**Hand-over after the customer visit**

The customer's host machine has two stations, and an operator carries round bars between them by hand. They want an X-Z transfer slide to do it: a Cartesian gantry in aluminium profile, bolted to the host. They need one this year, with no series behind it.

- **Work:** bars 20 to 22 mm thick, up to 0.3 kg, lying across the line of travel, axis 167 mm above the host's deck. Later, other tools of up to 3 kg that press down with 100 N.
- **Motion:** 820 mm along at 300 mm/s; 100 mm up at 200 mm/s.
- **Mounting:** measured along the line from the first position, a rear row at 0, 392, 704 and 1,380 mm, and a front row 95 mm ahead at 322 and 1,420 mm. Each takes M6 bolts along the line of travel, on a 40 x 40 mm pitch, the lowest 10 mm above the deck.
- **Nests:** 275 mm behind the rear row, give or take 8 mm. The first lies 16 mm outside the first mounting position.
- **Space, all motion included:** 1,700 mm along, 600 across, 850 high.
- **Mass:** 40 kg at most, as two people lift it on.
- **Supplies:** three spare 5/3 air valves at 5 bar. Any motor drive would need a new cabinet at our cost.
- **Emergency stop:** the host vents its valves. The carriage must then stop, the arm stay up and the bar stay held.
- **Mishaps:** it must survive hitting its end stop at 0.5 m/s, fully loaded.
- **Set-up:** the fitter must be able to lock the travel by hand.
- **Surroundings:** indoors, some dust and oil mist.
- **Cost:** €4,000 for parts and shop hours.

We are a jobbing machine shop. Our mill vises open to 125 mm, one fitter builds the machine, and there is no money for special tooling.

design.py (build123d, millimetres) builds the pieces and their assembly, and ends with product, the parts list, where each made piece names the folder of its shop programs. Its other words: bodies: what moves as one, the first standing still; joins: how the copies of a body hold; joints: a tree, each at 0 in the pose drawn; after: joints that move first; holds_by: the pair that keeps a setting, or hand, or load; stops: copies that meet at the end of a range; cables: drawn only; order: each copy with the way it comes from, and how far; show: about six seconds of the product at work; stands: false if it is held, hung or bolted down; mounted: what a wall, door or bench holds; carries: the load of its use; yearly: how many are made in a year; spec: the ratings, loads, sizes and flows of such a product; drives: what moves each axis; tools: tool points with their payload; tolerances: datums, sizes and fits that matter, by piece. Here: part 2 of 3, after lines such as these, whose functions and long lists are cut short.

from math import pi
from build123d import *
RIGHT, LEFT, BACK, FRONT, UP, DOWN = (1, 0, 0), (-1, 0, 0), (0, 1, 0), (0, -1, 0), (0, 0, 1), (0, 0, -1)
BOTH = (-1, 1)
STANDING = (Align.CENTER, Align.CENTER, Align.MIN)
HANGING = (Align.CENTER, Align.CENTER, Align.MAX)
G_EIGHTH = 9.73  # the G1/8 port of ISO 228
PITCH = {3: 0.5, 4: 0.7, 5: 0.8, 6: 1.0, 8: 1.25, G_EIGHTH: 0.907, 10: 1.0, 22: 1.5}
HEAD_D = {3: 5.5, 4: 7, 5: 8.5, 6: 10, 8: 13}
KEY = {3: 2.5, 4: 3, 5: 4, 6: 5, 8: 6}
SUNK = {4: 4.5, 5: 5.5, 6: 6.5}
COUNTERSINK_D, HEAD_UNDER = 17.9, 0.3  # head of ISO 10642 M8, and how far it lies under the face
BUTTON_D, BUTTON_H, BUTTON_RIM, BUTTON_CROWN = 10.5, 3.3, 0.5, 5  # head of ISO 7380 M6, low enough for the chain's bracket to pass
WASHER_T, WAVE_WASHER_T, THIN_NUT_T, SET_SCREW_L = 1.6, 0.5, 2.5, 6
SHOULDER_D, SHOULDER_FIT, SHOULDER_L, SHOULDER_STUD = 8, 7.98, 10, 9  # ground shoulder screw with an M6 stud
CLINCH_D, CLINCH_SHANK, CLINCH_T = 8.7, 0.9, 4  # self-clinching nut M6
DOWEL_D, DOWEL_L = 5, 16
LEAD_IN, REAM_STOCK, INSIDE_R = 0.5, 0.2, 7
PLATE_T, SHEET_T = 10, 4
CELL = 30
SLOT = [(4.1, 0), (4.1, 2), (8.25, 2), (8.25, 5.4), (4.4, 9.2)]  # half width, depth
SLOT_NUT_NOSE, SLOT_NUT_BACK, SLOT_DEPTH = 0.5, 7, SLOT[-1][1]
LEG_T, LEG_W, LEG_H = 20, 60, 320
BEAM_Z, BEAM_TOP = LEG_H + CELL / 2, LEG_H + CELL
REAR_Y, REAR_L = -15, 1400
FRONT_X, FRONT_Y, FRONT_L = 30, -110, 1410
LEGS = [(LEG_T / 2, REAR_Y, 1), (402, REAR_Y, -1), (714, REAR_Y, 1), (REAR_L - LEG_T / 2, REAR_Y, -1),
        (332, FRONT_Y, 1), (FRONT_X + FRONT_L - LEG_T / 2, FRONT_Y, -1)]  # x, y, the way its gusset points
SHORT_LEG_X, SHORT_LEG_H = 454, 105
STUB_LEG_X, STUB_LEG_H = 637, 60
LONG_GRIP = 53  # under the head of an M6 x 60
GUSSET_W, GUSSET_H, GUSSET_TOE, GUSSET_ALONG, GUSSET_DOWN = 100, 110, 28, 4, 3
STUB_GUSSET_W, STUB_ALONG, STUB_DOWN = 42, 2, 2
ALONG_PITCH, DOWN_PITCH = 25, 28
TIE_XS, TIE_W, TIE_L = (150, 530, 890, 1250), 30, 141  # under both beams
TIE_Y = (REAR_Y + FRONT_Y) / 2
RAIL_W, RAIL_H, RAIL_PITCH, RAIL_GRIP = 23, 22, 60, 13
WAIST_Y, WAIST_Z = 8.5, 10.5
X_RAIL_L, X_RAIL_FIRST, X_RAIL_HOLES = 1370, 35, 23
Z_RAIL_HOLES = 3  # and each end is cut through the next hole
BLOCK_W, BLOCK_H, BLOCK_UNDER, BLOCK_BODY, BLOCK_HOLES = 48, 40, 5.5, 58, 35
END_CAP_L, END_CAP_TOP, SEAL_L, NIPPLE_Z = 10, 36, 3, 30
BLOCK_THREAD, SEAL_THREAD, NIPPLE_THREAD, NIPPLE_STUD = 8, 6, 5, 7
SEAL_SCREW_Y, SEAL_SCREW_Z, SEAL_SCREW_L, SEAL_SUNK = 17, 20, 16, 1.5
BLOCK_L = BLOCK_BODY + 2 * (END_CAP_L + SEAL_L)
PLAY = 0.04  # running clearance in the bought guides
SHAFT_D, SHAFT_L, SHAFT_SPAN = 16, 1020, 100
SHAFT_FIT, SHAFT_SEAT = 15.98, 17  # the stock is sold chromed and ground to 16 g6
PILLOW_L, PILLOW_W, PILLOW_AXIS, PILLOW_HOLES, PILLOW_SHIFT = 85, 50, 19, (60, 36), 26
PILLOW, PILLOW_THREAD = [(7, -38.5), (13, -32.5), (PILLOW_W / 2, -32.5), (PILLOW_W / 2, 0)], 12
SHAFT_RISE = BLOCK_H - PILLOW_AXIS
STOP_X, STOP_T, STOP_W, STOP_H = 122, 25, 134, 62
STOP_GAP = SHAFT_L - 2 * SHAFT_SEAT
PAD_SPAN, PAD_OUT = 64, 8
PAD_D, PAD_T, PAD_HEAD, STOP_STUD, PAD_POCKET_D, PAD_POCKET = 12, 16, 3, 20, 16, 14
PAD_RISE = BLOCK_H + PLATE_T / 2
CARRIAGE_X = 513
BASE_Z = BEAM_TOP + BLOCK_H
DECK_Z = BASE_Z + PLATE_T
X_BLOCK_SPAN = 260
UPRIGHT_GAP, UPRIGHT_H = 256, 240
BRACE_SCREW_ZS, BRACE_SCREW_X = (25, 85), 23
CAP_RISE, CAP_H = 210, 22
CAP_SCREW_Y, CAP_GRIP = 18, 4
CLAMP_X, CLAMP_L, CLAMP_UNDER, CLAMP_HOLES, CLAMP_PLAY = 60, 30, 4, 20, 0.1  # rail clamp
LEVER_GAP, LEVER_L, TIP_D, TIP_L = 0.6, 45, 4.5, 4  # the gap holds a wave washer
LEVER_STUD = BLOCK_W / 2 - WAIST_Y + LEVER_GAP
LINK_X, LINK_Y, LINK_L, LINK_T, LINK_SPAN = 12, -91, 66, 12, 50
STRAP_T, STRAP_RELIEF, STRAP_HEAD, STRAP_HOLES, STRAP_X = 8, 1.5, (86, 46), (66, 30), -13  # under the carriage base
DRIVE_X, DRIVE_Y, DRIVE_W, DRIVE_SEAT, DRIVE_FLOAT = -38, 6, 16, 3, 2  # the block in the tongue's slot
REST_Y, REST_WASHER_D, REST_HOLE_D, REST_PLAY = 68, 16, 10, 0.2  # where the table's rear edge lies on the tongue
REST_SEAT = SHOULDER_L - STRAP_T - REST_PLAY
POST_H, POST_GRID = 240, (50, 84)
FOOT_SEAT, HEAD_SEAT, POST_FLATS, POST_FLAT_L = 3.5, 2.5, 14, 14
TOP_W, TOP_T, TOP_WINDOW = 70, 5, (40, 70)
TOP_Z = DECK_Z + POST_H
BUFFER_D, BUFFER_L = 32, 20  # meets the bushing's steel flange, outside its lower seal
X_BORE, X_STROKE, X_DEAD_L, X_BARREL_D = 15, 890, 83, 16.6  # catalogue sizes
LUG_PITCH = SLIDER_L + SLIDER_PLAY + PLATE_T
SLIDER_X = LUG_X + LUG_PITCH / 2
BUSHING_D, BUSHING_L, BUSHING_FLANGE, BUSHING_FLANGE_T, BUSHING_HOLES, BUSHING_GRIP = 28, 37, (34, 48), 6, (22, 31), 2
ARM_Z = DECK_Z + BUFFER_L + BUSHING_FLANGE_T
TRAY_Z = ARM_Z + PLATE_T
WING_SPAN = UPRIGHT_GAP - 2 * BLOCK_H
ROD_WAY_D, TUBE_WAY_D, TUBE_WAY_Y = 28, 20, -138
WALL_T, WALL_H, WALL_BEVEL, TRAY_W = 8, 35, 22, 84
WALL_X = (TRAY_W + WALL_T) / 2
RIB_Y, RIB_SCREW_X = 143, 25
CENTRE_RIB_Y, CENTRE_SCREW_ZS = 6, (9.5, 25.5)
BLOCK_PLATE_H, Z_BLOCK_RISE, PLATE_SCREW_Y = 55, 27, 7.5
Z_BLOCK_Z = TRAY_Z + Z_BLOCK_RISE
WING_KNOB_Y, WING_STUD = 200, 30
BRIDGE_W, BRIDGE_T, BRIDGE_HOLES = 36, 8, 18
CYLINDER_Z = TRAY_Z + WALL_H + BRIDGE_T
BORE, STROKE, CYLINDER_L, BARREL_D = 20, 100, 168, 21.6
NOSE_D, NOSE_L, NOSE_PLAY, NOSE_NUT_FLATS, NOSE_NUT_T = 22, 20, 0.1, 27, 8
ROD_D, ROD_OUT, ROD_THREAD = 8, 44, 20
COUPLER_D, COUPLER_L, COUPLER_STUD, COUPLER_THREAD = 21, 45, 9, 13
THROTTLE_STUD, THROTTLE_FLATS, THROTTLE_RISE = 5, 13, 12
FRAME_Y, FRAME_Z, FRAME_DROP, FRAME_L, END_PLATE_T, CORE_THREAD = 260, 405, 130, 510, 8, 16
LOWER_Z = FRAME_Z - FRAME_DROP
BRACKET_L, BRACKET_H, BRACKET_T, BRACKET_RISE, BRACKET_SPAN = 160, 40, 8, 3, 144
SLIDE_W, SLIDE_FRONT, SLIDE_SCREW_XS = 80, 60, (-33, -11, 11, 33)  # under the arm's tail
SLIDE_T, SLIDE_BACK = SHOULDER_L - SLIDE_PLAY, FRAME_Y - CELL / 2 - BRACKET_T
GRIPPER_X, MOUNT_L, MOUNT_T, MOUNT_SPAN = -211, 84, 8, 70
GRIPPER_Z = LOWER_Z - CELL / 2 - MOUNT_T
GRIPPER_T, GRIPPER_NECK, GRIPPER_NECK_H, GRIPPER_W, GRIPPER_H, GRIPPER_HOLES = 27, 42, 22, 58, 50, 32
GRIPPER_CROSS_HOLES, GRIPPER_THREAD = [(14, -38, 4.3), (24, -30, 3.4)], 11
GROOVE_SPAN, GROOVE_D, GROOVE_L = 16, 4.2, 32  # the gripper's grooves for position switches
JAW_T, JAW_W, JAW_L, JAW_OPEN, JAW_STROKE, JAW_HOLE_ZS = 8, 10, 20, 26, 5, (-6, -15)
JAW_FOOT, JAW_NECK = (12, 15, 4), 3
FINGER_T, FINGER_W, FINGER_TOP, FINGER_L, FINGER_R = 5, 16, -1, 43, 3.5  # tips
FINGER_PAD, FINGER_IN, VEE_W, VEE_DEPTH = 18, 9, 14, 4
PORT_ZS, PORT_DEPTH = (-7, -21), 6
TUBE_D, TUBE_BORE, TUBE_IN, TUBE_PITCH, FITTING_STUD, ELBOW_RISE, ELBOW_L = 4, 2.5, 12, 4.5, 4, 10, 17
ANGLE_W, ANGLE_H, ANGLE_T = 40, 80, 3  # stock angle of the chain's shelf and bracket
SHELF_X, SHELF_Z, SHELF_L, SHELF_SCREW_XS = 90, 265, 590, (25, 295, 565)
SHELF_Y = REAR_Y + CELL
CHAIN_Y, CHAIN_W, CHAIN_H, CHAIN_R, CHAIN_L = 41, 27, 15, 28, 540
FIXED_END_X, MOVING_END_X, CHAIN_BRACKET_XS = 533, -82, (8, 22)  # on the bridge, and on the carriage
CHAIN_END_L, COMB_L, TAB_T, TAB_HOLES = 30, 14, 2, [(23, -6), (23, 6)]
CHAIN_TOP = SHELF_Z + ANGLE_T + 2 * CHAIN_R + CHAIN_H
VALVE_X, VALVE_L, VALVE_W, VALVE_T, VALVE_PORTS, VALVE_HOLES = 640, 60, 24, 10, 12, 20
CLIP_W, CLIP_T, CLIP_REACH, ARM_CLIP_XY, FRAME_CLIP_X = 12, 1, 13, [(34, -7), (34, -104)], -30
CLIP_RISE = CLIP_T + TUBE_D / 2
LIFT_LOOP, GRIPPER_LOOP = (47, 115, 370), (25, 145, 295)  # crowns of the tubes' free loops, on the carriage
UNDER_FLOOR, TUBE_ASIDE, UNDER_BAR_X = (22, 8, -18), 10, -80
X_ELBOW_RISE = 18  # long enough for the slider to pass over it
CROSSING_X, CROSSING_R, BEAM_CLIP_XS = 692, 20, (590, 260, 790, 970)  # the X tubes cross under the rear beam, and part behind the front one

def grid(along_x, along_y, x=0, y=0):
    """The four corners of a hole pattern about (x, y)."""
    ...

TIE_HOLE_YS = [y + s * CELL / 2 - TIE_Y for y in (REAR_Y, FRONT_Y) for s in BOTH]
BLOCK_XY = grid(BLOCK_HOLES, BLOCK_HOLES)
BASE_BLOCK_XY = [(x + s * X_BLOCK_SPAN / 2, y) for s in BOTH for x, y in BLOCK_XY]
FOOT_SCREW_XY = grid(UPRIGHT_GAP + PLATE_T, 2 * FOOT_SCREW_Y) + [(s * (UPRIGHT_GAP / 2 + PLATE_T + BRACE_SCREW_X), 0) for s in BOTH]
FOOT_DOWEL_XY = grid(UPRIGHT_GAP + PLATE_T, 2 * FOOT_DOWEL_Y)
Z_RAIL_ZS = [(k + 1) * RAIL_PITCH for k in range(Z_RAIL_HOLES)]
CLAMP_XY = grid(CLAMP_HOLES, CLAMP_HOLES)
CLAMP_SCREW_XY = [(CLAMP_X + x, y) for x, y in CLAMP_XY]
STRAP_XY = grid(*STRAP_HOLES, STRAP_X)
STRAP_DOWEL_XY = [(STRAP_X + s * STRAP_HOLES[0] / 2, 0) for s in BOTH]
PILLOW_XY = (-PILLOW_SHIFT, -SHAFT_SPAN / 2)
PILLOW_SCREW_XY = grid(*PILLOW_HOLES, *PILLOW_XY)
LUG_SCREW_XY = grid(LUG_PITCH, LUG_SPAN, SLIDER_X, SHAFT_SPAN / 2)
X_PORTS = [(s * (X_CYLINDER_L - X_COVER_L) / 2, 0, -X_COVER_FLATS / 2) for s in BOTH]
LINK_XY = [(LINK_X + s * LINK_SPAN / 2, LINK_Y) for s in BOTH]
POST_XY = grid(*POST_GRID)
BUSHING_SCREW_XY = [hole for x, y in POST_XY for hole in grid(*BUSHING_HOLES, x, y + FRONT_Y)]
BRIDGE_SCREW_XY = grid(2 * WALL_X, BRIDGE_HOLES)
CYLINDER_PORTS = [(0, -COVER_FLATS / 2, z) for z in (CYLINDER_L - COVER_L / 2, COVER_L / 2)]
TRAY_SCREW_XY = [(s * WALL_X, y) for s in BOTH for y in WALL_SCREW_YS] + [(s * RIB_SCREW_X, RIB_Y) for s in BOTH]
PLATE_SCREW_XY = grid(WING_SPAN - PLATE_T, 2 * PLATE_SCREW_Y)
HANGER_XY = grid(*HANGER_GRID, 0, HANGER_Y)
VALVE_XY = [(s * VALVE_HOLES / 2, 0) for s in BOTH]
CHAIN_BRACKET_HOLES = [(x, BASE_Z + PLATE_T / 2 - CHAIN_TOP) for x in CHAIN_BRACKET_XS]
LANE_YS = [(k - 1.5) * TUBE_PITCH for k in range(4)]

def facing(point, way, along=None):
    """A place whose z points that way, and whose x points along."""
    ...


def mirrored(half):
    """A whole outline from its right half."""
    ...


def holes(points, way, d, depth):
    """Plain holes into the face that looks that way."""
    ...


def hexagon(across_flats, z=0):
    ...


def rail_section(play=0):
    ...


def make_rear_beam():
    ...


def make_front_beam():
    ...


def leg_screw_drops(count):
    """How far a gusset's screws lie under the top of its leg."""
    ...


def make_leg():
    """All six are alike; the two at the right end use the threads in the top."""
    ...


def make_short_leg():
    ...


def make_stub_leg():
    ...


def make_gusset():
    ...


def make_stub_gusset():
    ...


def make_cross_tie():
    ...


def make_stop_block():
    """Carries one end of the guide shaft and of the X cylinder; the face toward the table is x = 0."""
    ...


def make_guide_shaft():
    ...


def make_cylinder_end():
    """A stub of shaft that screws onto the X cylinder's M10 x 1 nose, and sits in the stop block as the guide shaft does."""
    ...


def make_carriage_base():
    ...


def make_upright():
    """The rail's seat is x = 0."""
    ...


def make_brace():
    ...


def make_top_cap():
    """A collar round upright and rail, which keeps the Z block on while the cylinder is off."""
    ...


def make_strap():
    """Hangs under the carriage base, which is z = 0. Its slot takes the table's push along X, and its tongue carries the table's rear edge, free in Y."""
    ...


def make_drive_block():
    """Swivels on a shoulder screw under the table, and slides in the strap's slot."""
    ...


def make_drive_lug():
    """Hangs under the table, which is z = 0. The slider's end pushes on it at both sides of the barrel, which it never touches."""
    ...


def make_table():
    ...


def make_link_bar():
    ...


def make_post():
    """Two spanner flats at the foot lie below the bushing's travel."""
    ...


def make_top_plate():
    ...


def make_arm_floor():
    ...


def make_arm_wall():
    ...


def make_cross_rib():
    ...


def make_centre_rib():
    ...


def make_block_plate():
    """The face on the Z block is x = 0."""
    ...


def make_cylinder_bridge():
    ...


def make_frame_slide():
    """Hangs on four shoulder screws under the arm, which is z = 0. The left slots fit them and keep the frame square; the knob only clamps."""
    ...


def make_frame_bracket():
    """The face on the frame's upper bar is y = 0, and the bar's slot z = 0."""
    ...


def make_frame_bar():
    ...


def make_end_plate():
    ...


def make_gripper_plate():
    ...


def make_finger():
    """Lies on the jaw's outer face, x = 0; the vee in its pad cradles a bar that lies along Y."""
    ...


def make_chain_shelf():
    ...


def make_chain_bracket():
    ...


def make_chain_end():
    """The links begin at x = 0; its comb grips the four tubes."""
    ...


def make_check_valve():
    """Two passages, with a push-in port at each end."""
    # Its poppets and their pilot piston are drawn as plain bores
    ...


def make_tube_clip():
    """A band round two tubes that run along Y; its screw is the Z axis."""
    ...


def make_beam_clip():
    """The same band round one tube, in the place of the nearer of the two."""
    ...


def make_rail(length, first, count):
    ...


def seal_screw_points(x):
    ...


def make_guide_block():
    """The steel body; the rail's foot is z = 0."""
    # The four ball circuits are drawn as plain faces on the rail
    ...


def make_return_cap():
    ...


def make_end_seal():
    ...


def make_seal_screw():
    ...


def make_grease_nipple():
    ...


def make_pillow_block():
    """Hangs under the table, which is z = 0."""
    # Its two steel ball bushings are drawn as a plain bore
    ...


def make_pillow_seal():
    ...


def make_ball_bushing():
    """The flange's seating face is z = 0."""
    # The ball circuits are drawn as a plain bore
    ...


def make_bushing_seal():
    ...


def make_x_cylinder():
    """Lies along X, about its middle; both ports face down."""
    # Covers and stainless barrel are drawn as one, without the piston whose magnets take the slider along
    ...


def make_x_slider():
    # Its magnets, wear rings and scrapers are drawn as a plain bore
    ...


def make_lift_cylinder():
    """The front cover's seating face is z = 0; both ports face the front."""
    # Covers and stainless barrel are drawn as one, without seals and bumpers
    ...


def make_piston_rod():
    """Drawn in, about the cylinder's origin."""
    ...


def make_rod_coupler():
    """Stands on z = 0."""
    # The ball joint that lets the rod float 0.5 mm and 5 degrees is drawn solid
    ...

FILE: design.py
def make_gripper():
    """Hangs from z = 0; each jaw's foot runs in a T-slot."""
    slide_x = JAW_OPEN / 2 + JAW_T / 2 - JAW_STROKE / 2
    with BuildPart() as body:
        with BuildSketch(Plane.XZ):
            Polygon(*mirrored([(GRIPPER_W / 2, -GRIPPER_H), (GRIPPER_W / 2, -GRIPPER_NECK_H - 3),
                               (GRIPPER_NECK / 2, -GRIPPER_NECK_H), (GRIPPER_NECK / 2, 0)]), align=None)
        extrude(amount=GRIPPER_T / 2, both=True)
        holes([(x, y, 0) for x, y in grid(GROOVE_SPAN, GRIPPER_T - 2)], UP, GROOVE_D, GROOVE_L)
        for x, z, d in GRIPPER_CROSS_HOLES:
            holes([(s * x, -GRIPPER_T / 2, z) for s in BOTH], FRONT, d, GRIPPER_T)
        holes([(s * GRIPPER_HOLES / 2, 0, 0) for s in BOTH], UP, 5, GRIPPER_THREAD)
        holes([(0, GRIPPER_T / 2, z) for z in PORT_ZS], BACK, 5, PORT_DEPTH)
        with Locations(*[(s * slide_x, 0, -GRIPPER_H) for s in BOTH]):
            Box(JAW_FOOT[0] + JAW_STROKE, JAW_W + 2 * PLAY, JAW_NECK, align=STANDING, mode=Mode.SUBTRACT)
            with Locations((0, 0, JAW_NECK - PLAY)):
                Box(JAW_FOOT[0] + JAW_STROKE, JAW_FOOT[1] + 2 * PLAY, JAW_FOOT[2] + 2 * PLAY, align=STANDING, mode=Mode.SUBTRACT)
    return body.part


def make_jaw():
    with BuildPart() as jaw:
        with Locations((0, 0, JAW_NECK)):
            Box(*JAW_FOOT, align=STANDING)
            Box(JAW_T, JAW_W, JAW_NECK + JAW_L, align=HANGING)
        holes([(JAW_T / 2, 0, z) for z in JAW_HOLE_ZS], RIGHT, 4, JAW_T)
    return jaw.part


def make_elbow_fitting(thread, stud_length, flats, rise):
    with BuildPart() as fitting:
        Cylinder(thread / 2, stud_length, align=HANGING)
        extrude(hexagon(flats), 4)
        Cylinder(3.5, rise, align=STANDING)
        with Locations(facing((ELBOW_L, 0, rise), RIGHT)):
            Cylinder(4.8, ELBOW_L + 5, align=HANGING)
        holes([(ELBOW_L, 0, rise)], RIGHT, TUBE_D, ELBOW_L + 2)
        holes([(0, 0, -stud_length)], DOWN, TUBE_BORE, rise + stud_length)
    return fitting.part


def make_rail_clamp():
    """Straddles the rail, whose foot is z = 0, and runs clear of it."""
    # Its two floating, hardened jaws are drawn as the spindle's tip and the cheek opposite
    with BuildPart() as clamp:
        with Locations((0, 0, CLAMP_UNDER)):
            Box(CLAMP_L, BLOCK_W, BLOCK_H - CLAMP_UNDER, align=STANDING)
        extrude(rail_section(CLAMP_PLAY), CLAMP_L, both=True, mode=Mode.SUBTRACT)
        holes([(x, y, BLOCK_H) for x, y in CLAMP_XY], UP, 6, BLOCK_THREAD)
        holes([(0, BLOCK_W / 2, WAIST_Z)], BACK, 6, BLOCK_W / 2)
    return clamp.part


def make_clamp_lever():
    """The face of the spindle's tip is z = 0."""
    with BuildPart() as lever:
        Cylinder(TIP_D / 2, TIP_L, align=STANDING)
        with Locations((0, 0, LEVER_STUD)):
            Cylinder(3, LEVER_STUD - TIP_L, align=HANGING)
            Cylinder(7, 22, align=STANDING)
        fillet(lever.edges().sort_by(Axis.Z)[-1], 2)
        with BuildSketch(Plane.XZ):
            with Locations((0, LEVER_STUD)):
                Polygon((0, 9), (LEVER_L, 26), (LEVER_L, 32), (0, 18), align=None)
            fillet(vertices().group_by(Axis.X)[-1], 2)
        extrude(amount=4, both=True)
    return lever.part


def make_wing_knob():
    with BuildPart() as knob:
        with BuildSketch(Plane.XY.offset(22)):
            SlotOverall(32, 8)
            with GridLocations(21, 0, 2, 1):
                Circle(6)
        extrude(amount=12)
        fillet(knob.edges().filter_by(Plane.XY), 2)
        Cone(9, 3.5, 23, align=STANDING)
        Cylinder(3, WING_STUD, align=HANGING)
    return knob.part


# Fasteners


def make_cap_screw(size, length):
    with BuildPart() as screw:
        Cylinder(HEAD_D[size] / 2, size, align=STANDING)
        Cylinder(size / 2, length, align=HANGING)
        rims = screw.edges().filter_by(GeomType.CIRCLE).sort_by(Axis.Z)
        chamfer([rims[0], rims[-1]], size / 10)
        extrude(hexagon(KEY[size], size), -0.55 * size, mode=Mode.SUBTRACT)
    return screw.part


def make_countersunk_screw(size, length):
    with BuildPart() as screw:
        Cone(size / 2, COUNTERSINK_D / 2, (COUNTERSINK_D - size) / 2, align=HANGING)
        Cylinder(size / 2, length, align=HANGING)
        extrude(hexagon(KEY[size] - 1), -3.5, mode=Mode.SUBTRACT)
    return screw.part


def make_button_screw(size, length):
    with BuildPart() as screw:
        with BuildSketch(Plane.XZ):
            with BuildLine():
                rim, crown = (BUTTON_D / 2, BUTTON_RIM), (BUTTON_CROWN / 2, BUTTON_H)
                Polyline(crown, (0, BUTTON_H), (0, -length), (size / 2, -length), (size / 2, 0), (BUTTON_D / 2, 0), rim)
                RadiusArc(crown, rim, size)
            make_face()
        revolve(axis=Axis.Z)
        chamfer(screw.edges().filter_by(GeomType.CIRCLE).sort_by(Axis.Z)[0], size / 10)
        extrude(hexagon(KEY[size] - 1, BUTTON_H), -0.35 * size, mode=Mode.SUBTRACT)
    return screw.part


def make_set_screw(size, length):
    with BuildPart() as screw:
        Cylinder(size / 2, length, align=HANGING)
        chamfer(screw.edges().sort_by(Axis.Z)[0], 0.12 * size)
        extrude(hexagon(size / 2), -0.39 * length, mode=Mode.SUBTRACT)
    return screw.part


def make_stop_screw():
    with BuildPart() as screw:
        Cylinder(2.5, STOP_STUD, align=HANGING)
        Cylinder(PAD_D / 2, PAD_HEAD, align=STANDING)
        extrude(hexagon(2.5, -STOP_STUD), 3, mode=Mode.SUBTRACT)
    return screw.part


def make_stop_pad():
    with BuildPart() as pad:
        Cylinder(PAD_D / 2, PAD_T, align=STANDING)
        fillet(pad.edges().sort_by(Axis.Z)[-1], 1)
    return pad.part


def make_shoulder_screw():
    """The shoulder's end face is z = 0."""
    with BuildPart() as screw:
        Cylinder(3, SHOULDER_STUD, align=HANGING)
        Cylinder(SHOULDER_FIT / 2, SHOULDER_L, align=STANDING)
        with Locations((0, 0, SHOULDER_L)):
            Cylinder(HEAD_D[8] / 2, 5, align=STANDING)
        extrude(hexagon(4, SHOULDER_L + 5), -3, mode=Mode.SUBTRACT)
    return screw.part


def make_nut(size, across_flats, thickness):
    with BuildPart() as nut:
        extrude(hexagon(across_flats), thickness)
        holes([(0, 0, 0)], DOWN, size, thickness)
    return nut.part


def make_clinch_nut():
    with BuildPart() as nut:
        Cylinder(5.5, CLINCH_T, align=STANDING)
        Cylinder(CLINCH_D / 2, CLINCH_SHANK, align=HANGING)
        holes([(0, 0, CLINCH_T)], UP, 6, CLINCH_T + CLINCH_SHANK)
    return nut.part


def make_slot_nut():
    """For the 8 mm slot of the 30 series; the profile's face is z = 0."""
    lip = SLOT[1][1]
    with BuildPart() as nut:
        with BuildSketch(Plane.YZ):
            Polygon(*mirrored([(5.6, -SLOT_NUT_BACK), (7.8, -4.8), (7.8, -lip), (3.9, -lip), (3.9, -SLOT_NUT_NOSE)]), align=None)
        extrude(amount=8, both=True)
        holes([(0, 0, 0)], UP, 6, SLOT_NUT_BACK)
    return nut.part


def make_ring(bore, outside, thickness):
    with BuildPart() as ring:
        Cylinder(outside / 2, thickness, align=STANDING)
        holes([(0, 0, 0)], DOWN, bore, thickness)
    return ring.part


def make_dowel():
    with BuildPart() as dowel:
        Cylinder(DOWEL_D / 2, DOWEL_L, align=STANDING)
        chamfer(dowel.edges().filter_by(GeomType.CIRCLE), LEAD_IN)
    return dowel.part


# Places


def raised(places, by):
    """The same places, moved out along their own z."""
    return [place * Pos(0, 0, by) for place in places]


def on_plate(origin, pattern, z, way=UP):
    """A hole pattern as places, at height z over an origin."""
    return [origin * facing((x, y, z), way, RIGHT) for x, y in pattern]


def gusset_place(x, y, way):
    """A gusset that points to the left is the same plate turned over."""
    return facing((x - way * LEG_T / 2, y - LEG_W / 2 - SHEET_T * (way < 0), BEAM_TOP), (0, -way, 0), (way, 0, 0))


HALF_TURN = Rot(0, 0, 180)
legs = [Pos(x, y, 0) for x, y, _ in LEGS]
gusseted = [(*leg, GUSSET_ALONG, GUSSET_DOWN) for leg in LEGS] + [(STUB_LEG_X, FRONT_Y, 1, STUB_ALONG, STUB_DOWN)]
gusset_slots = [facing((x + way * k * ALONG_PITCH, y - CELL, BEAM_Z), FRONT, RIGHT) for x, y, way, along, _ in gusseted for k in range(along)]
leg_screws = [facing((x, y - LEG_W / 2 - SHEET_T, LEG_H - drop), FRONT) for x, y, _, _, down in gusseted for drop in leg_screw_drops(down)]
leg_top_screws = [Pos(x, y + s * CELL / 2, BEAM_TOP - SLOT_DEPTH) for x, y, _ in (LEGS[3], LEGS[5]) for s in BOTH]
tie_slots = [facing((x, TIE_Y + y, LEG_H), DOWN, RIGHT) for y in TIE_HOLE_YS for x in TIE_XS]
short_leg_slots = [facing((SHORT_LEG_X, FRONT_Y + s * CELL / 2, LEG_H), DOWN, RIGHT) for s in BOTH]
rail_slots = [Pos(X_RAIL_FIRST + k * RAIL_PITCH, 0, BEAM_TOP) for k in range(X_RAIL_HOLES)]
stop_blocks = [Pos(STOP_X, FRONT_Y, BEAM_TOP), Pos(STOP_X + STOP_GAP, FRONT_Y, BEAM_TOP) * HALF_TURN]
stop_slots = [block * Pos(-STOP_T / 2, s * CELL / 2, 0) for block in stop_blocks for s in BOTH]
shelf_slots = [facing((SHELF_X + x, SHELF_Y, BEAM_Z), BACK, RIGHT) for x in SHELF_SCREW_XS]
beam_clip_slots = [facing((x, FRONT_Y + CELL, BEAM_Z), BACK, RIGHT) for x in BEAM_CLIP_XS]
beam_clips = [slot * Rot(0, 0, 90) for slot in beam_clip_slots]
beam_slots = gusset_slots + tie_slots + short_leg_slots + rail_slots + stop_slots + shelf_slots + beam_clip_slots
rear_slots = [place for place in beam_slots if place.position.Y > TIE_Y]
front_slots = [place for place in beam_slots if place.position.Y < TIE_Y]
guide_shaft = facing((STOP_X - SHAFT_SEAT, FRONT_Y - SHAFT_SPAN / 2, BEAM_TOP + SHAFT_RISE), RIGHT)
x_cylinder = Pos(STOP_X + STOP_GAP / 2, FRONT_Y + SHAFT_SPAN / 2, BEAM_TOP + SHAFT_RISE)
cylinder_ends = [x_cylinder * facing((s * SHAFT_L / 2, 0, 0), (-s, 0, 0)) for s in BOTH]
x_throttles = [x_cylinder * facing(port, DOWN, inward) for port, inward in zip(X_PORTS, (RIGHT, LEFT))]
shaft_washers = [block * facing((-STOP_T, s * SHAFT_SPAN / 2, SHAFT_RISE), LEFT) for block in stop_blocks for s in BOTH]
shaft_set_screws = [block * Pos(-STOP_T / 2, s * SHAFT_SPAN / 2, SHAFT_RISE + SHAFT_FIT / 2 + SET_SCREW_L) for block in stop_blocks for s in BOTH]
stop_pads = [block * facing((PAD_OUT - PAD_T, s * PAD_SPAN / 2, PAD_RISE), RIGHT) for block in stop_blocks for s in BOTH]
lock_nuts = [block * facing((-STOP_T, s * PAD_SPAN / 2, PAD_RISE), LEFT) for block in stop_blocks for s in BOTH]
valves = [Pos(VALVE_X, CHAIN_Y, SHELF_Z + ANGLE_T + k * VALVE_T) for k in range(3)]  # from below: the lift's, the gripper's, the X cylinder's
valves[2] *= HALF_TURN  # its outlets face the shelf's right end
chain_ends = [Pos(FIXED_END_X, CHAIN_Y, SHELF_Z + ANGLE_T), facing((CARRIAGE_X + MOVING_END_X, CHAIN_Y, CHAIN_TOP), DOWN, RIGHT)]
chain_screws = [place for end in chain_ends for place in on_plate(end, TAB_HOLES, TAB_T)]

carriage = Pos(CARRIAGE_X, 0, 0)
tower = Pos(CARRIAGE_X, FRONT_Y, 0)
sides = [carriage, carriage * HALF_TURN]
uprights = [side * Pos(-UPRIGHT_GAP / 2, 0, DECK_Z) for side in sides]
x_blocks = [side * Pos(-X_BLOCK_SPAN / 2, 0, BEAM_TOP) * HALF_TURN for side in sides]  # grease nipples outward
z_blocks = [upright * facing((0, 0, Z_BLOCK_Z - DECK_Z), RIGHT, UP) for upright in uprights]
x_block_ends = [end for block in x_blocks for end in (block, block * HALF_TURN)]
z_block_ends = [end for block in z_blocks for end in (block, block * HALF_TURN)]
nipple_place = facing((BLOCK_L / 2, 0, NIPPLE_Z), RIGHT, BACK)
seal_screw_places = [facing(point, RIGHT) for point in seal_screw_points(BLOCK_L / 2 - SEAL_SUNK)]
brace_screws = [upright * facing((-SUNK[5], 0, z), RIGHT) for upright in uprights for z in BRACE_SCREW_ZS]
z_rail_screws = [upright * facing((RAIL_GRIP, 0, z), RIGHT) for upright in uprights for z in Z_RAIL_ZS]
cap_screws = [upright * facing((CAP_GRIP, s * CAP_SCREW_Y, CAP_RISE + CAP_H / 2), RIGHT) for upright in uprights for s in BOTH]
clamp_tip = (CARRIAGE_X + CLAMP_X, WAIST_Y, BEAM_TOP + WAIST_Z)
chain_bracket = carriage * Pos(MOVING_END_X, BLOCK_W / 2, CHAIN_TOP)
pillow = tower * Pos(*PILLOW_XY, BASE_Z)
pillow_seals = [pillow * facing((s * (PILLOW_L / 2 - SEAL_L), 0, -PILLOW_AXIS), (s, 0, 0)) for s in BOTH]
drive_pin = tower * facing((DRIVE_X, DRIVE_Y, BASE_Z + DRIVE_SEAT), DOWN)
table_rest = tower * facing((DRIVE_X, REST_Y, BASE_Z), DOWN)
x_slider = tower * Pos(SLIDER_X, SHAFT_SPAN / 2, BEAM_TOP + SHAFT_RISE)
drive_lugs = [x_slider * Pos(s * LUG_PITCH / 2, 0, PILLOW_AXIS) for s in BOTH]

block_plates = [side * Pos(-WING_SPAN / 2, 0, TRAY_Z) for side in sides]
z_block_screws = [plate * facing((PLATE_T - SUNK[6], y, Z_BLOCK_RISE + z), RIGHT) for plate in block_plates for y, z in BLOCK_XY]
rib_screws = [carriage * facing((s * (TRAY_W / 2 + WALL_T), CENTRE_RIB_Y, TRAY_Z + z), (s, 0, 0)) for s in BOTH for z in CENTRE_SCREW_ZS]
bushings = on_plate(tower, POST_XY, ARM_Z)
bushing_seals = raised(bushings, BUSHING_L - BUSHING_FLANGE_T - SEAL_L) + on_plate(tower, POST_XY, ARM_Z - BUSHING_FLANGE_T + SEAL_L, DOWN)
cylinder = tower * Pos(0, 0, CYLINDER_Z)
throttles = [cylinder * facing(port, FRONT, DOWN) for port in CYLINDER_PORTS]
arm_clips = on_plate(carriage, ARM_CLIP_XY, ARM_Z, DOWN)
wing_place = carriage * Pos(0, WING_KNOB_Y, TRAY_Z)

frame = carriage * Pos(0, FRAME_Y, 0)
gripper = frame * Pos(GRIPPER_X, 0, GRIPPER_Z)
slide_screws = [frame * facing((x, -CELL / 2 - SUNK[5], ARM_Z - SHOULDER_L / 2), BACK) for x in SLIDE_SCREW_XS]
end_plates = [frame * facing((s * FRAME_L / 2, 0, FRAME_Z - FRAME_DROP / 2), (s, 0, 0), UP) for s in BOTH]
frame_screws = [plate * Pos(s * FRAME_DROP / 2, 0, END_PLATE_T) for plate in end_plates for s in BOTH]
bracket_slots = [frame * facing((s * BRACKET_SPAN / 2, -CELL / 2, FRAME_Z), FRONT, RIGHT) for s in BOTH]
mount_slots = [gripper * facing((s * MOUNT_SPAN / 2, 0, MOUNT_T), DOWN, RIGHT) for s in BOTH]
clip_slot = frame * facing((FRAME_CLIP_X, -CELL / 2, LOWER_Z), FRONT, RIGHT)
frame_clip = clip_slot * Rot(0, 0, -90)
jaws = [gripper * turn * Pos((JAW_OPEN + JAW_T) / 2, 0, -GRIPPER_H) for turn in (HALF_TURN, Rot(0, 0, 0))]
finger_screws = [jaw * facing((JAW_T / 2 + FINGER_T, 0, z), RIGHT) for jaw in jaws for z in JAW_HOLE_ZS]
elbows = [gripper * facing((0, GRIPPER_T / 2, z), BACK, RIGHT) for z in PORT_ZS]


def each(piece, places):
    return [place * piece for place in places]


if __name__ == "__main__":
    m3x6, m3x35 = (make_cap_screw(3, length) for length in (6, 35))
    m4x10, m4x12, m4x16 = (make_cap_screw(4, length) for length in (10, 12, 16))
    m5x12, m5x16, m5x20, m5x30 = (make_cap_screw(5, length) for length in (12, 16, 20, 30))
    m6x10, m6x12, m6x16, m6x18, m6x20, m6x22, m6x60 = (make_cap_screw(6, length) for length in (10, 12, 16, 18, 20, 22, 60))
    m8x20, set_screw, slot_nut, dowel = make_cap_screw(8, 20), make_set_screw(4, SET_SCREW_L), make_slot_nut(), make_dowel()
    guide_block, return_cap, end_seal = make_guide_block(), make_return_cap(), make_end_seal()
    seal_screw, nipple, shoulder_screw, clip = make_seal_screw(), make_grease_nipple(), make_shoulder_screw(), make_tube_clip()
    wave_washer = make_ring(6.4, 12, WAVE_WASHER_T)
    assembly = Compound(children=[
        Pos(0, REAR_Y, BEAM_Z) * make_rear_beam(),  # Rear beam-1
        Pos(FRONT_X, FRONT_Y, BEAM_Z) * make_front_beam(),  # Front beam-1
        *each(slot_nut, rear_slots),  # Rear slot nut
        *each(slot_nut, front_slots),  # Front slot nut
        *each(make_cross_tie(), [Pos(x, TIE_Y, LEG_H) for x in TIE_XS]),  # Cross tie
        *each(m6x10, raised(tie_slots, PLATE_T - SUNK[6])),  # Tie screw
        *each(make_leg(), legs),  # Leg
        Pos(SHORT_LEG_X, FRONT_Y, LEG_H - SHORT_LEG_H) * make_short_leg(),  # Short leg-1
        *each(m6x60, raised(short_leg_slots, LONG_GRIP)),  # Short leg screw
        Pos(STUB_LEG_X, FRONT_Y, LEG_H - STUB_LEG_H) * make_stub_leg(),  # Stub leg-1
        *each(make_gusset(), [gusset_place(*leg) for leg in LEGS]),  # Gusset
        gusset_place(STUB_LEG_X, FRONT_Y, 1) * make_stub_gusset(),  # Stub gusset-1
        *each(m6x12, raised(gusset_slots, SHEET_T)),  # Gusset screw
        *each(m6x16, leg_screws),  # Leg screw
        *each(m5x30, leg_top_screws),  # Leg top screw
        Pos(0, 0, BEAM_TOP) * make_rail(X_RAIL_L, X_RAIL_FIRST, X_RAIL_HOLES),  # X rail-1
        *each(m6x20, raised(rail_slots, RAIL_GRIP)),  # X rail screw
        *each(make_stop_block(), stop_blocks),  # Stop block
        *each(m6x60, raised(stop_slots, LONG_GRIP)),  # Stop block screw
        guide_shaft * make_guide_shaft(),  # Guide shaft-1
        x_cylinder * make_x_cylinder(),  # X cylinder-1
        x_slider * make_x_slider(),  # X slider-1
        *each(make_cylinder_end(), cylinder_ends),  # Cylinder end
        *each(make_elbow_fitting(5, FITTING_STUD, 8, X_ELBOW_RISE), x_throttles),  # X throttle elbow
        *each(make_ring(8.4, 16, WASHER_T), shaft_washers),  # Shaft washer
        *each(m8x20, raised(shaft_washers, WASHER_T)),  # Shaft screw
        *each(set_screw, shaft_set_screws),  # Shaft set screw
        *each(make_nut(5, 8, THIN_NUT_T), lock_nuts),  # Lock nut
        *each(make_stop_screw(), raised(stop_pads, -PAD_HEAD)),  # Stop screw
        *each(make_stop_pad(), stop_pads),  # Stop pad
        Pos(SHELF_X, SHELF_Y, SHELF_Z) * make_chain_shelf(),  # Chain shelf-1
        *each(make_button_screw(6, 10), raised(shelf_slots, ANGLE_T)),  # Shelf screw
        *each(make_check_valve(), valves),  # Check valve
        *each(m3x35, on_plate(valves[2], VALVE_XY, VALVE_T)),  # Valve screw
        *each(make_beam_clip(), beam_clips),  # Beam clip
        *each(m6x10, raised(beam_clips, 2 * CLIP_T)),  # Beam clip screw
        *each(make_chain_end(), chain_ends),  # Chain end
        *each(m3x6, chain_screws),  # Chain end screw
        *each(guide_block, x_blocks),  # X block
        *each(return_cap, x_block_ends),  # X return cap
        *each(end_seal, x_block_ends),  # X end seal
        *each(seal_screw, [end * place for end in x_block_ends for place in seal_screw_places]),  # X seal screw
        *each(nipple, [block * nipple_place for block in x_blocks]),  # X grease nipple
        carriage * Pos(0, 0, BASE_Z) * make_carriage_base(),  # Carriage base-1
        *each(m6x10, on_plate(carriage, BASE_BLOCK_XY, DECK_Z - SUNK[6])),  # Base screw
        *each(dowel, on_plate(carriage, FOOT_DOWEL_XY, DECK_Z - DOWEL_L / 2)),  # Upright dowel
        *each(make_upright(), uprights),  # Upright
        *each(make_brace(), [upright * Pos(-PLATE_T, 0, 0) for upright in uprights]),  # Brace
        *each(m5x16, on_plate(carriage, FOOT_SCREW_XY, BASE_Z + SUNK[5], DOWN)),  # Upright screw
        *each(m5x16, brace_screws),  # Brace screw
        *each(make_rail(UPRIGHT_H, 0, Z_RAIL_HOLES + 2), [upright * facing((0, 0, 0), RIGHT, UP) for upright in uprights]),  # Z rail
        *each(m6x22, z_rail_screws),  # Z rail screw
        *each(make_top_cap(), raised(uprights, CAP_RISE)),  # Top cap
        *each(m4x12, cap_screws),  # Top cap screw
        carriage * Pos(CLAMP_X, 0, BEAM_TOP) * make_rail_clamp(),  # Rail clamp-1
        *each(m6x10, on_plate(carriage, CLAMP_SCREW_XY, DECK_Z - SUNK[6])),  # Rail clamp screw
        facing(clamp_tip, BACK) * Pos(0, 0, LEVER_STUD - LEVER_GAP) * wave_washer,  # Lever washer-1
        facing(clamp_tip, BACK, RIGHT) * make_clamp_lever(),  # Clamp lever-1
        chain_bracket * make_chain_bracket(),  # Chain bracket-1

        *each(m4x10, [chain_bracket * facing((x, ANGLE_T, z), BACK) for x, z in CHAIN_BRACKET_HOLES]),  # Chain bracket screw
        tower * Pos(0, 0, BASE_Z) * make_table(),  # Table-1
        pillow * make_pillow_block(),  # Pillow block-1
        *each(make_pillow_seal(), pillow_seals),  # Pillow seal
        *each(m5x20, on_plate(tower, PILLOW_SCREW_XY + LINK_XY, DECK_Z)),  # Table screw
        tower * Pos(LINK_X, LINK_Y, BASE_Z) * make_link_bar(),  # Link bar-1
        *each(make_drive_lug(), drive_lugs),  # Drive lug
        *each(m5x20, on_plate(tower, LUG_SCREW_XY, DECK_Z)),  # Lug screw
        carriage * Pos(0, 0, BASE_Z) * make_strap(),  # Strap-1
        *each(dowel, on_plate(carriage, STRAP_DOWEL_XY, BASE_Z - DOWEL_L / 2)),  # Strap dowel
        *each(m5x16, on_plate(carriage, STRAP_XY, BASE_Z - STRAP_T, DOWN)),  # Strap screw
        tower * Pos(DRIVE_X, DRIVE_Y, BASE_Z + DRIVE_SEAT - SHOULDER_L) * make_drive_block(),  # Drive block-1
        drive_pin * shoulder_screw,  # Drive screw-1
        table_rest * make_ring(8.4, REST_WASHER_D, STRAP_RELIEF),  # Rest washer-1
        table_rest * Pos(0, 0, -REST_SEAT) * shoulder_screw,  # Rest screw-1
        *each(make_post(), on_plate(tower, POST_XY, DECK_Z - FOOT_SEAT)),  # Post
        *each(make_countersunk_screw(8, 20), on_plate(tower, POST_XY, BASE_Z + HEAD_UNDER, DOWN)),  # Post screw
        *each(make_ring(SHAFT_D, BUFFER_D, BUFFER_L), on_plate(tower, POST_XY[1:3], DECK_Z)),  # Buffer sleeve
        tower * Pos(0, 0, TOP_Z) * make_top_plate(),  # Top plate-1
        *each(make_cap_screw(8, 16), on_plate(tower, POST_XY, TOP_Z + TOP_T)),  # Top plate screw
        carriage * Pos(0, 0, ARM_Z) * make_arm_floor(),  # Arm floor-1
        *each(make_arm_wall(), [carriage * Pos(s * WALL_X, 0, TRAY_Z) for s in BOTH]),  # Arm wall
        carriage * Pos(0, RIB_Y, TRAY_Z) * make_cross_rib(),  # Cross rib-1
        carriage * Pos(0, CENTRE_RIB_Y, TRAY_Z) * make_centre_rib(),  # Centre rib-1
        *each(m4x12, on_plate(carriage, TRAY_SCREW_XY, ARM_Z + SUNK[4], DOWN)),  # Tray screw
        *each(m4x16, rib_screws),  # Rib screw
        *each(make_block_plate(), block_plates),  # Block plate
        *each(m5x20, on_plate(carriage, PLATE_SCREW_XY, ARM_Z, DOWN)),  # Block plate screw
        *each(guide_block, z_blocks),  # Z block
        *each(return_cap, z_block_ends),  # Z return cap
        *each(end_seal, z_block_ends),  # Z end seal
        *each(seal_screw, [end * place for end in z_block_ends for place in seal_screw_places]),  # Z seal screw
        *each(nipple, [block * nipple_place for block in z_blocks]),  # Z grease nipple
        *each(m6x10, z_block_screws),  # Z block screw
        *each(make_ball_bushing(), bushings),  # Ball bushing
        *each(make_bushing_seal(), bushing_seals),  # Bushing seal
        *each(m4x10, on_plate(carriage, BUSHING_SCREW_XY, ARM_Z - BUSHING_GRIP, DOWN)),  # Bushing screw
        cylinder * Pos(0, 0, -BRIDGE_T) * make_cylinder_bridge(),  # Cylinder bridge-1
        *each(m4x16, on_plate(cylinder, BRIDGE_SCREW_XY, 0)),  # Bridge screw
        cylinder * make_lift_cylinder(),  # Lift cylinder-1
        cylinder * make_piston_rod(),  # Piston rod-1
        cylinder * Pos(0, 0, -BRIDGE_T - NOSE_NUT_T) * make_nut(NOSE_D, NOSE_NUT_FLATS, NOSE_NUT_T),  # Nose nut-1
        tower * Pos(0, 0, DECK_Z) * make_rod_coupler(),  # Rod coupler-1
        tower * Pos(0, 0, DECK_Z + COUPLER_L) * make_nut(ROD_D, 13, 4),  # Rod nut-1
        *each(make_elbow_fitting(G_EIGHTH, THROTTLE_STUD, THROTTLE_FLATS, THROTTLE_RISE), throttles),  # Throttle elbow
        *each(clip, [*arm_clips, frame_clip]),  # Tube clip
        *each(m6x10, raised([*arm_clips, frame_clip], 2 * CLIP_T)),  # Clip screw
        *each(shoulder_screw, on_plate(carriage, HANGER_XY, ARM_Z, DOWN)),  # Hanger screw
        carriage * Pos(0, 0, ARM_Z) * make_frame_slide(),  # Frame slide-1
        carriage * facing((0, WING_KNOB_Y, ARM_Z - SLIDE_T), DOWN) * make_clinch_nut(),  # Slide nut-1
        frame * Pos(0, -CELL / 2, FRAME_Z) * make_frame_bracket(),  # Frame bracket-1
        *each(m5x12, slide_screws),  # Slide screw
        wing_place * make_ring(6.4, 12, WASHER_T),  # Wing washer-1
        wing_place * Pos(0, 0, WASHER_T) * wave_washer,  # Wave washer-1
        wing_place * Pos(0, 0, WASHER_T + WAVE_WASHER_T) * make_wing_knob(),  # Wing knob-1
        *each(make_frame_bar(), [frame * Pos(0, 0, z) for z in (FRAME_Z, LOWER_Z)]),  # Frame bar
        *each(slot_nut, bracket_slots + mount_slots + [clip_slot]),  # Frame slot nut
        *each(make_ring(6.4, 12, WASHER_T), raised(bracket_slots, BRACKET_T)),  # Bracket washer
        *each(m6x18, raised(bracket_slots, BRACKET_T + WASHER_T)),  # Bracket screw
        *each(make_end_plate(), end_plates),  # End plate
        *each(m8x20, frame_screws),  # End plate screw
        gripper * make_gripper_plate(),  # Gripper plate-1
        *each(m6x16, raised(mount_slots, MOUNT_T)),  # Gripper plate screw
        gripper * make_gripper(),  # Gripper-1
        *each(m5x12, [gripper * Pos(s * GRIPPER_HOLES / 2, 0, MOUNT_T - SUNK[5]) for s in BOTH]),  # Gripper screw
        *each(make_jaw(), jaws),  # Jaw
        *each(make_finger(), [jaw * Pos(JAW_T / 2, 0, 0) for jaw in jaws]),  # Finger
        *each(m4x12, finger_screws),  # Finger screw
        *each(make_elbow_fitting(5, FITTING_STUD, 8, ELBOW_RISE), elbows),  # Elbow fitting
    ])


def copies(name, count, first=1):
    """Names of copies: so many, or one for each item of a list."""
    return [f"{name}-{first + k}" for k in range(count if isinstance(count, int) else len(count))]


def guide_unit(axis, k):
    """The parts that come as one guide block."""
    return [f"{axis} block-{k}", *copies(f"{axis} return cap", 2, 2 * k - 1), *copies(f"{axis} end seal", 2, 2 * k - 1),
            *copies(f"{axis} seal screw", 4, 4 * k - 3), f"{axis} grease nipple-{k}"]


def put(names, way=None, travel=30):
    step = {"put": [names] if isinstance(names, str) else names}
    return {**step, "from": way, "travel": travel} if way else step


def members(steps):
    """Every copy that these steps put in."""
    return [name for step in steps for name in (members(step["steps"]) if "group" in step else step["put"]) if name[0] != "@"]


def made(names, material="aluminium 6061-T6", finish="aluminium"):
    return {name: {"folder": name.lower().replace(" ", "_"), "material": material, "finish": finish} for name in names}


def bought(names, what, finish="blackened steel", **more):
    return {name: {"bought": what, "finish": finish, **more} for name in names}


def threads(points, way, size, length, male=False):
    """Threads that run in from points on a face that looks that way."""
    return [{"male": male, "d": size, "pitch": PITCH[size], "from": p, "to": tuple(Vector(p) - Vector(way) * length)} for p in points]


def stud(size, length, z=0):
    """An outside thread that hangs from height z."""
    return threads([(0, 0, z)], UP, size, length, male=True)


def passing(body, place, point, way):
    """A point of a tube and its heading there, both given about a place."""
    heading = (place * Pos(way)).position - place.position
    return [body, tuple((place * Pos(point)).position), tuple(heading.normalized())]


def chain_way(y):
    """Along the shelf from the chain's fixed end, round its bend, and back to its moving end."""
    fixed, moving = chain_ends
    apart = fixed.position.X - moving.position.X
    lower_run = (CHAIN_L - pi * CHAIN_R + apart) / 2
    return [passing("frame", fixed, (0, y, CHAIN_H / 2), LEFT), passing("frame", fixed, (-lower_run, y, CHAIN_H / 2), LEFT),
            passing("frame", fixed, (-lower_run - CHAIN_R, y, CHAIN_H / 2 + CHAIN_R), UP),
            passing("carriage", moving, (apart - lower_run, -y, CHAIN_H / 2), RIGHT), passing("carriage", moving, (0, -y, CHAIN_H / 2), RIGHT)]


def outlet_way(valve, side):
    return [passing("frame", valve, (x - VALVE_L / 2, side * VALVE_PORTS / 2, VALVE_T / 2), LEFT) for x in (TUBE_IN, 0)]


def supply_way(valve, side, y):
    """From one outlet of a check valve, through a lane of the chain."""
    fixed, moving = chain_ends
    return [*outlet_way(valve, side),
            passing("frame", fixed, (CHAIN_END_L, y, CHAIN_H / 2), LEFT), *chain_way(y),
            passing("carriage", moving, (CHAIN_END_L, -y, CHAIN_H / 2), RIGHT)]


def clip_way(body, clip, across, way):
    return [passing(body, clip, (CLIP_REACH + across, s * way * CLIP_W / 2, CLIP_RISE), (0, way, 0)) for s in BOTH]


def elbow_way(body, elbow, rise):
    return [passing(body, elbow, (ELBOW_L + x, 0, rise), LEFT) for x in (TUBE_IN, -TUBE_IN)]


def lift_way(k):
    """A free loop up to the arm takes the stroke; then along the floor's right edge, and up in front of the cylinder."""
    across = BOTH[k] * TUBE_PITCH / 2
    hole = carriage * Pos(0, TUBE_WAY_Y + across, ARM_Z)
    past_lower_elbow = [passing("arm", hole, (-TUBE_ASIDE, 0, CYLINDER_Z - ARM_Z + s * ELBOW_L), UP) for s in BOTH]
    return [*supply_way(valves[0], BOTH[k], LANE_YS[k]),
            passing("arm", carriage * Pos(LIFT_LOOP), (-across, 0, 0), UP),
            *[point for clip in arm_clips for point in clip_way("arm", clip, -across, 1)],
            passing("arm", hole, UNDER_FLOOR, LEFT), passing("arm", hole, (0, 0, 0), UP),
            *past_lower_elbow * (k == 0), *elbow_way("arm", throttles[k], THROTTLE_RISE)]


def gripper_way(k):
    """A free loop back to the frame's lower bar takes the stroke and the Y setting; then under the bar to the gripper's back."""
    across = BOTH[k] * TUBE_PITCH / 2
    return [*supply_way(valves[1], BOTH[k], LANE_YS[2 + k]),
            passing("gripper frame", carriage * Pos(GRIPPER_LOOP), (-across, 0, -across), BACK),
            *clip_way("gripper frame", frame_clip, across, -1),
            passing("gripper frame", frame, (UNDER_BAR_X, -CELL / 2, GRIPPER_Z - across), LEFT),
            *elbow_way("gripper frame", elbows[k], ELBOW_RISE)]


def x_way(k):
    """Round the shelf's end and under the rear beam; then along the front beam's back, over the ties, to one end of the X cylinder."""
    side = BOTH[k]
    crossing = Pos(CROSSING_X + side * TUBE_PITCH / 2, REAR_Y, valves[2].position.Z + VALVE_T / 2)
    return [*outlet_way(valves[2], -side),
            *[passing("frame", crossing, (0, y, 0), FRONT) for y in (CELL, -CELL)],
            passing("frame", crossing, (side * CROSSING_R, -CELL - CROSSING_R, 0), (side, 0, 0)),
            *[point for clip in beam_clips[2 * k:2 * k + 2] for point in clip_way("frame", clip, -TUBE_PITCH / 2, -side)],
            *elbow_way("frame", x_throttles[k], X_ELBOW_RISE)]


GUIDE_BLOCK = "profile rail guide block HGH25CA, size 25"
PILLOW_BLOCK = "linear ball bushing pillow block SC16LUU"
BALL_BUSHING = "flanged linear ball bushing LMH16UU"
X_CYLINDER = f"pneumatic rodless cylinder CY3B{X_BORE}, magnetically coupled, double-acting, bore {X_BORE} mm, stroke {X_STROKE} mm, 5 bar"
LIFT_CYLINDER = f"pneumatic cylinder ISO 6432, double-acting, with rubber bumpers, bore {BORE} mm, stroke {STROKE} mm, 5 bar"
GRIPPER = "pneumatic parallel gripper, double-acting cylinder with closing spring, bore 20 mm, stroke 10 mm, 5 bar"
RAIL_CLAMP = "manual clamping element for size 25 rail, floating hardened jaws, 1200 N, with adapter plate and adjustable lever"
STOP_SCREW = f"stop screw M5x{STOP_STUD} with urethane pad {PAD_D} x {PAD_T}"


def beam_steps(name, y, slots, stub=False):
    """A beam with its slot nuts, legs and gussets."""
    own = lambda piece, places: [copy for copy, place in zip(copies(piece, places), places) if abs(place.position.Y - y) < CELL + PLATE_T]
    return [
        put(f"{name} beam-1"),
        put(copies(f"{name} slot nut", slots), LEFT, FRONT_L + 20),
        put(own("Leg", legs) + ["Stub leg-1"] * stub, FRONT, 80),
        put(own("Gusset", legs) + ["Stub gusset-1"] * stub, FRONT),
        put(own("Gusset screw", gusset_slots) + own("Leg screw", leg_screws), FRONT),
        put(own("Leg top screw", leg_top_screws), UP, 50),
    ]


bridge_steps = [
    *beam_steps("Rear", REAR_Y, rear_slots),
    put("X rail-1", UP),
    put(copies("X rail screw", rail_slots), UP),
    put(copies("Cross tie", TIE_XS), DOWN),
    put(copies("Tie screw", tie_slots)[:len(tie_slots) // 2], DOWN),
    {"group": "front bridge", "steps": [
        *beam_steps("Front", FRONT_Y, front_slots, stub=True),
        put(copies("Beam clip", beam_clips), BACK),
        put(copies("Beam clip screw", beam_clips), BACK),
        put("Short leg-1", DOWN),
        put(copies("Short leg screw", 2), DOWN, 130)]},
    put("@front bridge", FRONT, 100),
    put(copies("Tie screw", tie_slots)[len(tie_slots) // 2:], DOWN),
    put("Chain shelf-1", BACK),
    put(copies("Shelf screw", shelf_slots), BACK),
    put(["Check valve-1", "Chain end-1"], UP),
    put("Check valve-2", UP),
    put("Check valve-3", UP),
    put(copies("Valve screw", 2) + copies("Chain end screw", 2), UP),
]
carriage_steps = [
    put("Carriage base-1"),
    put(copies("Upright dowel", FOOT_DOWEL_XY) + copies("Strap dowel", STRAP_DOWEL_XY), UP),
    *[step for k, way in ((1, RIGHT), (2, LEFT)) for step in (
        {"group": f"upright {k}", "steps": [
            put(f"Brace-{k}"),
            put(f"Upright-{k}", way),
            put(copies("Brace screw", 2, 2 * k - 1), way),
            put(f"Z rail-{k}", way),
            put(copies("Z rail screw", Z_RAIL_HOLES, Z_RAIL_HOLES * (k - 1) + 1), way)]},
        put(f"@upright {k}", UP))],
    put(copies("Upright screw", FOOT_SCREW_XY), DOWN),
    *[put(guide_unit("X", k), DOWN) for k in (1, 2)],
    put("Rail clamp-1", DOWN),
    put(copies("Base screw", BASE_BLOCK_XY) + copies("Rail clamp screw", CLAMP_XY), UP),
    put("Lever washer-1", BACK),
]
table_steps = [
    put("Table-1"),
    put(copies("Post", POST_XY), UP),
    put(copies("Post screw", POST_XY), DOWN),
    put(["Pillow block-1", *copies("Pillow seal", pillow_seals)], DOWN),
    put(["Link bar-1", "Drive block-1", "Drive lug-1"], DOWN),
    put("Drive screw-1", DOWN),
    put(copies("Table screw", PILLOW_SCREW_XY + LINK_XY) + copies("Lug screw", 2), UP),
    put(copies("Buffer sleeve", 2), UP, POST_H + 10),
]
strap_steps = [
    put("Strap-1", DOWN, 50),
    put(copies("Strap screw", STRAP_XY), DOWN),
    put("Rest washer-1", LEFT, 60),
    put("Rest screw-1", DOWN),
]
x_drive_steps = [
    {"group": "X drive", "steps": [
        put(["X cylinder-1", "X slider-1"]),
        put("Cylinder end-1", LEFT),
        put("Cylinder end-2", RIGHT),
        put(copies("X throttle elbow", x_throttles), DOWN)]},
    put("@X drive", RIGHT, SHAFT_L / 2),
    put("Drive lug-2", RIGHT),
    put(copies("Lug screw", 2, 3), UP),
]
shaft_steps = [
    put("Guide shaft-1", RIGHT, SHAFT_L / 2),
    *[step for k, outside, inside in ((1, LEFT, RIGHT), (2, RIGHT, LEFT)) for step in (
        put(f"Stop block-{k}", outside),
        put(copies("Shaft washer", 2, 2 * k - 1), outside),
        put(copies("Shaft screw", 2, 2 * k - 1), outside),
        put(copies("Stop screw", 2, 2 * k - 1) + copies("Stop pad", 2, 2 * k - 1), inside, 40),
        put(copies("Lock nut", 2, 2 * k - 1), outside))],
    put(copies("Shaft set screw", shaft_set_screws), UP, 40),
    put(copies("Stop block screw", stop_slots), UP, 80),
]
tray_steps = [
    put("Arm floor-1"),
    put(["Cross rib-1", "Centre rib-1"], UP, 50),
    put(copies("Arm wall", 2), UP, 50),
    put(copies("Tray screw", TRAY_SCREW_XY), DOWN),
    put(copies("Rib screw", 2), LEFT),
    put(copies("Rib screw", 2, 3), RIGHT),
    put(copies("Ball bushing", POST_XY) + copies("Bushing seal", bushing_seals), DOWN, 50),
    put(copies("Tube clip", arm_clips), DOWN),
    put(copies("Bushing screw", BUSHING_SCREW_XY) + copies("Clip screw", arm_clips), DOWN),
    *[step for k, way in ((1, RIGHT), (2, LEFT)) for step in (
        {"group": f"Z slider {k}", "steps": [put(guide_unit("Z", k)), put(f"Block plate-{k}", way), put(copies("Z block screw", 4, 4 * k - 3), way)]},
        put(f"@Z slider {k}", UP, 60))],
    put(copies("Block plate screw", PLATE_SCREW_XY), DOWN),
]
lift_steps = [
    put("Cylinder bridge-1"),
    put(["Lift cylinder-1", "Piston rod-1"], UP, 60),
    put("Nose nut-1", DOWN, 50),
    put("Rod nut-1", DOWN),
    put("Rod coupler-1", DOWN),
]
cap_steps = [
    put(copies("Top cap", 2), UP, 50),
    put(copies("Top cap screw", 2), RIGHT),
    put(copies("Top cap screw", 2, 3), LEFT),
]
head_steps = [
    put("Top plate-1", UP, 40),
    put(copies("Top plate screw", POST_XY), UP),
    {"group": "chain tow", "steps": [put("Chain bracket-1"), put("Chain end-2", DOWN), put(copies("Chain end screw", 2, 3), DOWN)]},
    put("@chain tow", BACK),
    put(copies("Chain bracket screw", 2), BACK),
]
frame_steps = [
    put("Frame bar-2"),
    put(copies("Frame slot nut", 3, 3), LEFT, FRAME_L),
    put("@hand", DOWN),
    put(copies("Gripper plate screw", 2), DOWN, 20),
    put("Tube clip-3", FRONT),
    put("Clip screw-3", FRONT),
    put("End plate-1", LEFT),
    put("Frame bar-1", UP),
    put(copies("End plate screw", 2), LEFT),
    put(copies("Frame slot nut", 2), RIGHT, FRAME_L),
    put("End plate-2", RIGHT),
    put(copies("End plate screw", 2, 3), RIGHT),
    {"group": "Y slide", "steps": [
        put("Frame slide-1"), put("Slide nut-1", DOWN), put("Frame bracket-1", BACK), put(copies("Slide screw", slide_screws), BACK)]},
    put("@Y slide", FRONT),
    put(copies("Bracket washer", 2), FRONT),
    put(copies("Bracket screw", 2), FRONT),
]
hand_steps = [
    put(["Gripper-1", *copies("Jaw", 2)]),
    put("Gripper plate-1", UP),
    put(copies("Gripper screw", 2), UP),
    put("Finger-1", LEFT),
    put(copies("Finger screw", 2), LEFT),
    put("Finger-2", RIGHT),
    put(copies("Finger screw", 2, 3), RIGHT),
    put(copies("Elbow fitting", 2), BACK),
]
rod_body = ["Piston rod-1", "Rod nut-1", "Rod coupler-1"]
slider_body = ["X slider-1", "Drive lug-2", *copies("Lug screw", 2, 3)]
bridge_screws, hanger_screws = copies("Bridge screw", BRIDGE_SCREW_XY), copies("Hanger screw", HANGER_XY)
throttle_elbows = copies("Throttle elbow", throttles)
left_jaw, right_jaw = ([f"Jaw-{k}", f"Finger-{k}", *copies("Finger screw", 2, 2 * k - 1)] for k in (1, 2))
knob_axis, tool_face = (CARRIAGE_X, WING_KNOB_Y, ARM_Z), (CARRIAGE_X, FRAME_Y, LOWER_Z - CELL / 2)
grip_point = tuple((gripper * Pos(0, 0, FINGER_TOP - GRIPPER_H - FINGER_L + FINGER_PAD / 2)).position)

product = {
    "name": "Aluminium profile Cartesian gantry",
    "yearly": 1,
    "pieces": {
        **made(["Rear beam", "Front beam", "Frame bar"], "aluminium 6063-T6", "anodised aluminium"),
        **made(["Leg", "Short leg", "Stub leg", "Cross tie", "Stop block", "Carriage base", "Upright", "Brace", "Strap", "Table",
                "Link bar", "Top plate", "Arm floor", "Arm wall", "Cross rib", "Centre rib", "Block plate", "Cylinder bridge",
                "Frame slide", "Frame bracket", "End plate", "Gripper plate", "Finger", "Drive lug"]),
        **made(["Chain shelf", "Chain bracket"], "aluminium 6063-T6"),
        **made(["Gusset", "Stub gusset"], "aluminium 5052-H32"),
        **made(["Guide shaft", "Post", "Cylinder end"], "hardened shaft steel", "chrome"),
        **made(["Drive block"], "phosphor bronze", "bronze"),
        **made(["Top cap"], "PA12", "black plastic"),
        **bought(["X rail"], f"profile rail HGR25, size 25, {X_RAIL_L} long", "steel", material="steel", grams=4400),
        **bought(["Z rail"], f"profile rail HGR25, size 25, {UPRIGHT_H} long", "steel", material="steel", grams=770),
        **bought(["X block", "Z block"], GUIDE_BLOCK, "steel", material="steel", grams=476,
                 threads=threads([(x, y, BLOCK_H) for x, y in BLOCK_XY], UP, 6, BLOCK_THREAD)
                 + [thread for end in BOTH for thread in threads(seal_screw_points(end * BLOCK_BODY / 2), (end, 0, 0), 3, SEAL_THREAD)]),
        **bought(["X return cap", "Z return cap"], GUIDE_BLOCK, "#14785a plastic", material="acetal (POM)", grams=10,
                 threads=threads([(BLOCK_BODY / 2 + END_CAP_L, 0, NIPPLE_Z)], RIGHT, 6, NIPPLE_THREAD)),
        **bought(["X end seal", "Z end seal"], GUIDE_BLOCK, "#c8323c plastic", material="rubber NBR", grams=3),
        **bought(["X grease nipple", "Z grease nipple"], GUIDE_BLOCK, "zinc steel", material="steel", grams=4, threads=stud(6, NIPPLE_STUD)),
        **bought(["X seal screw", "Z seal screw"], GUIDE_BLOCK, material="steel", grams=1, threads=stud(3, SEAL_SCREW_L)),
        **bought(["Pillow block"], PILLOW_BLOCK, "aluminium", material="aluminium", grams=380,
                 threads=threads([(x, y, 0) for x, y in grid(*PILLOW_HOLES)], UP, 5, PILLOW_THREAD)),
        **bought(["Pillow seal"], PILLOW_BLOCK, "black rubber", material="rubber NBR", grams=1),
        **bought(["Ball bushing"], BALL_BUSHING, "steel", material="steel", grams=110),
        **bought(["Bushing seal"], BALL_BUSHING, "black rubber", material="rubber NBR", grams=1),
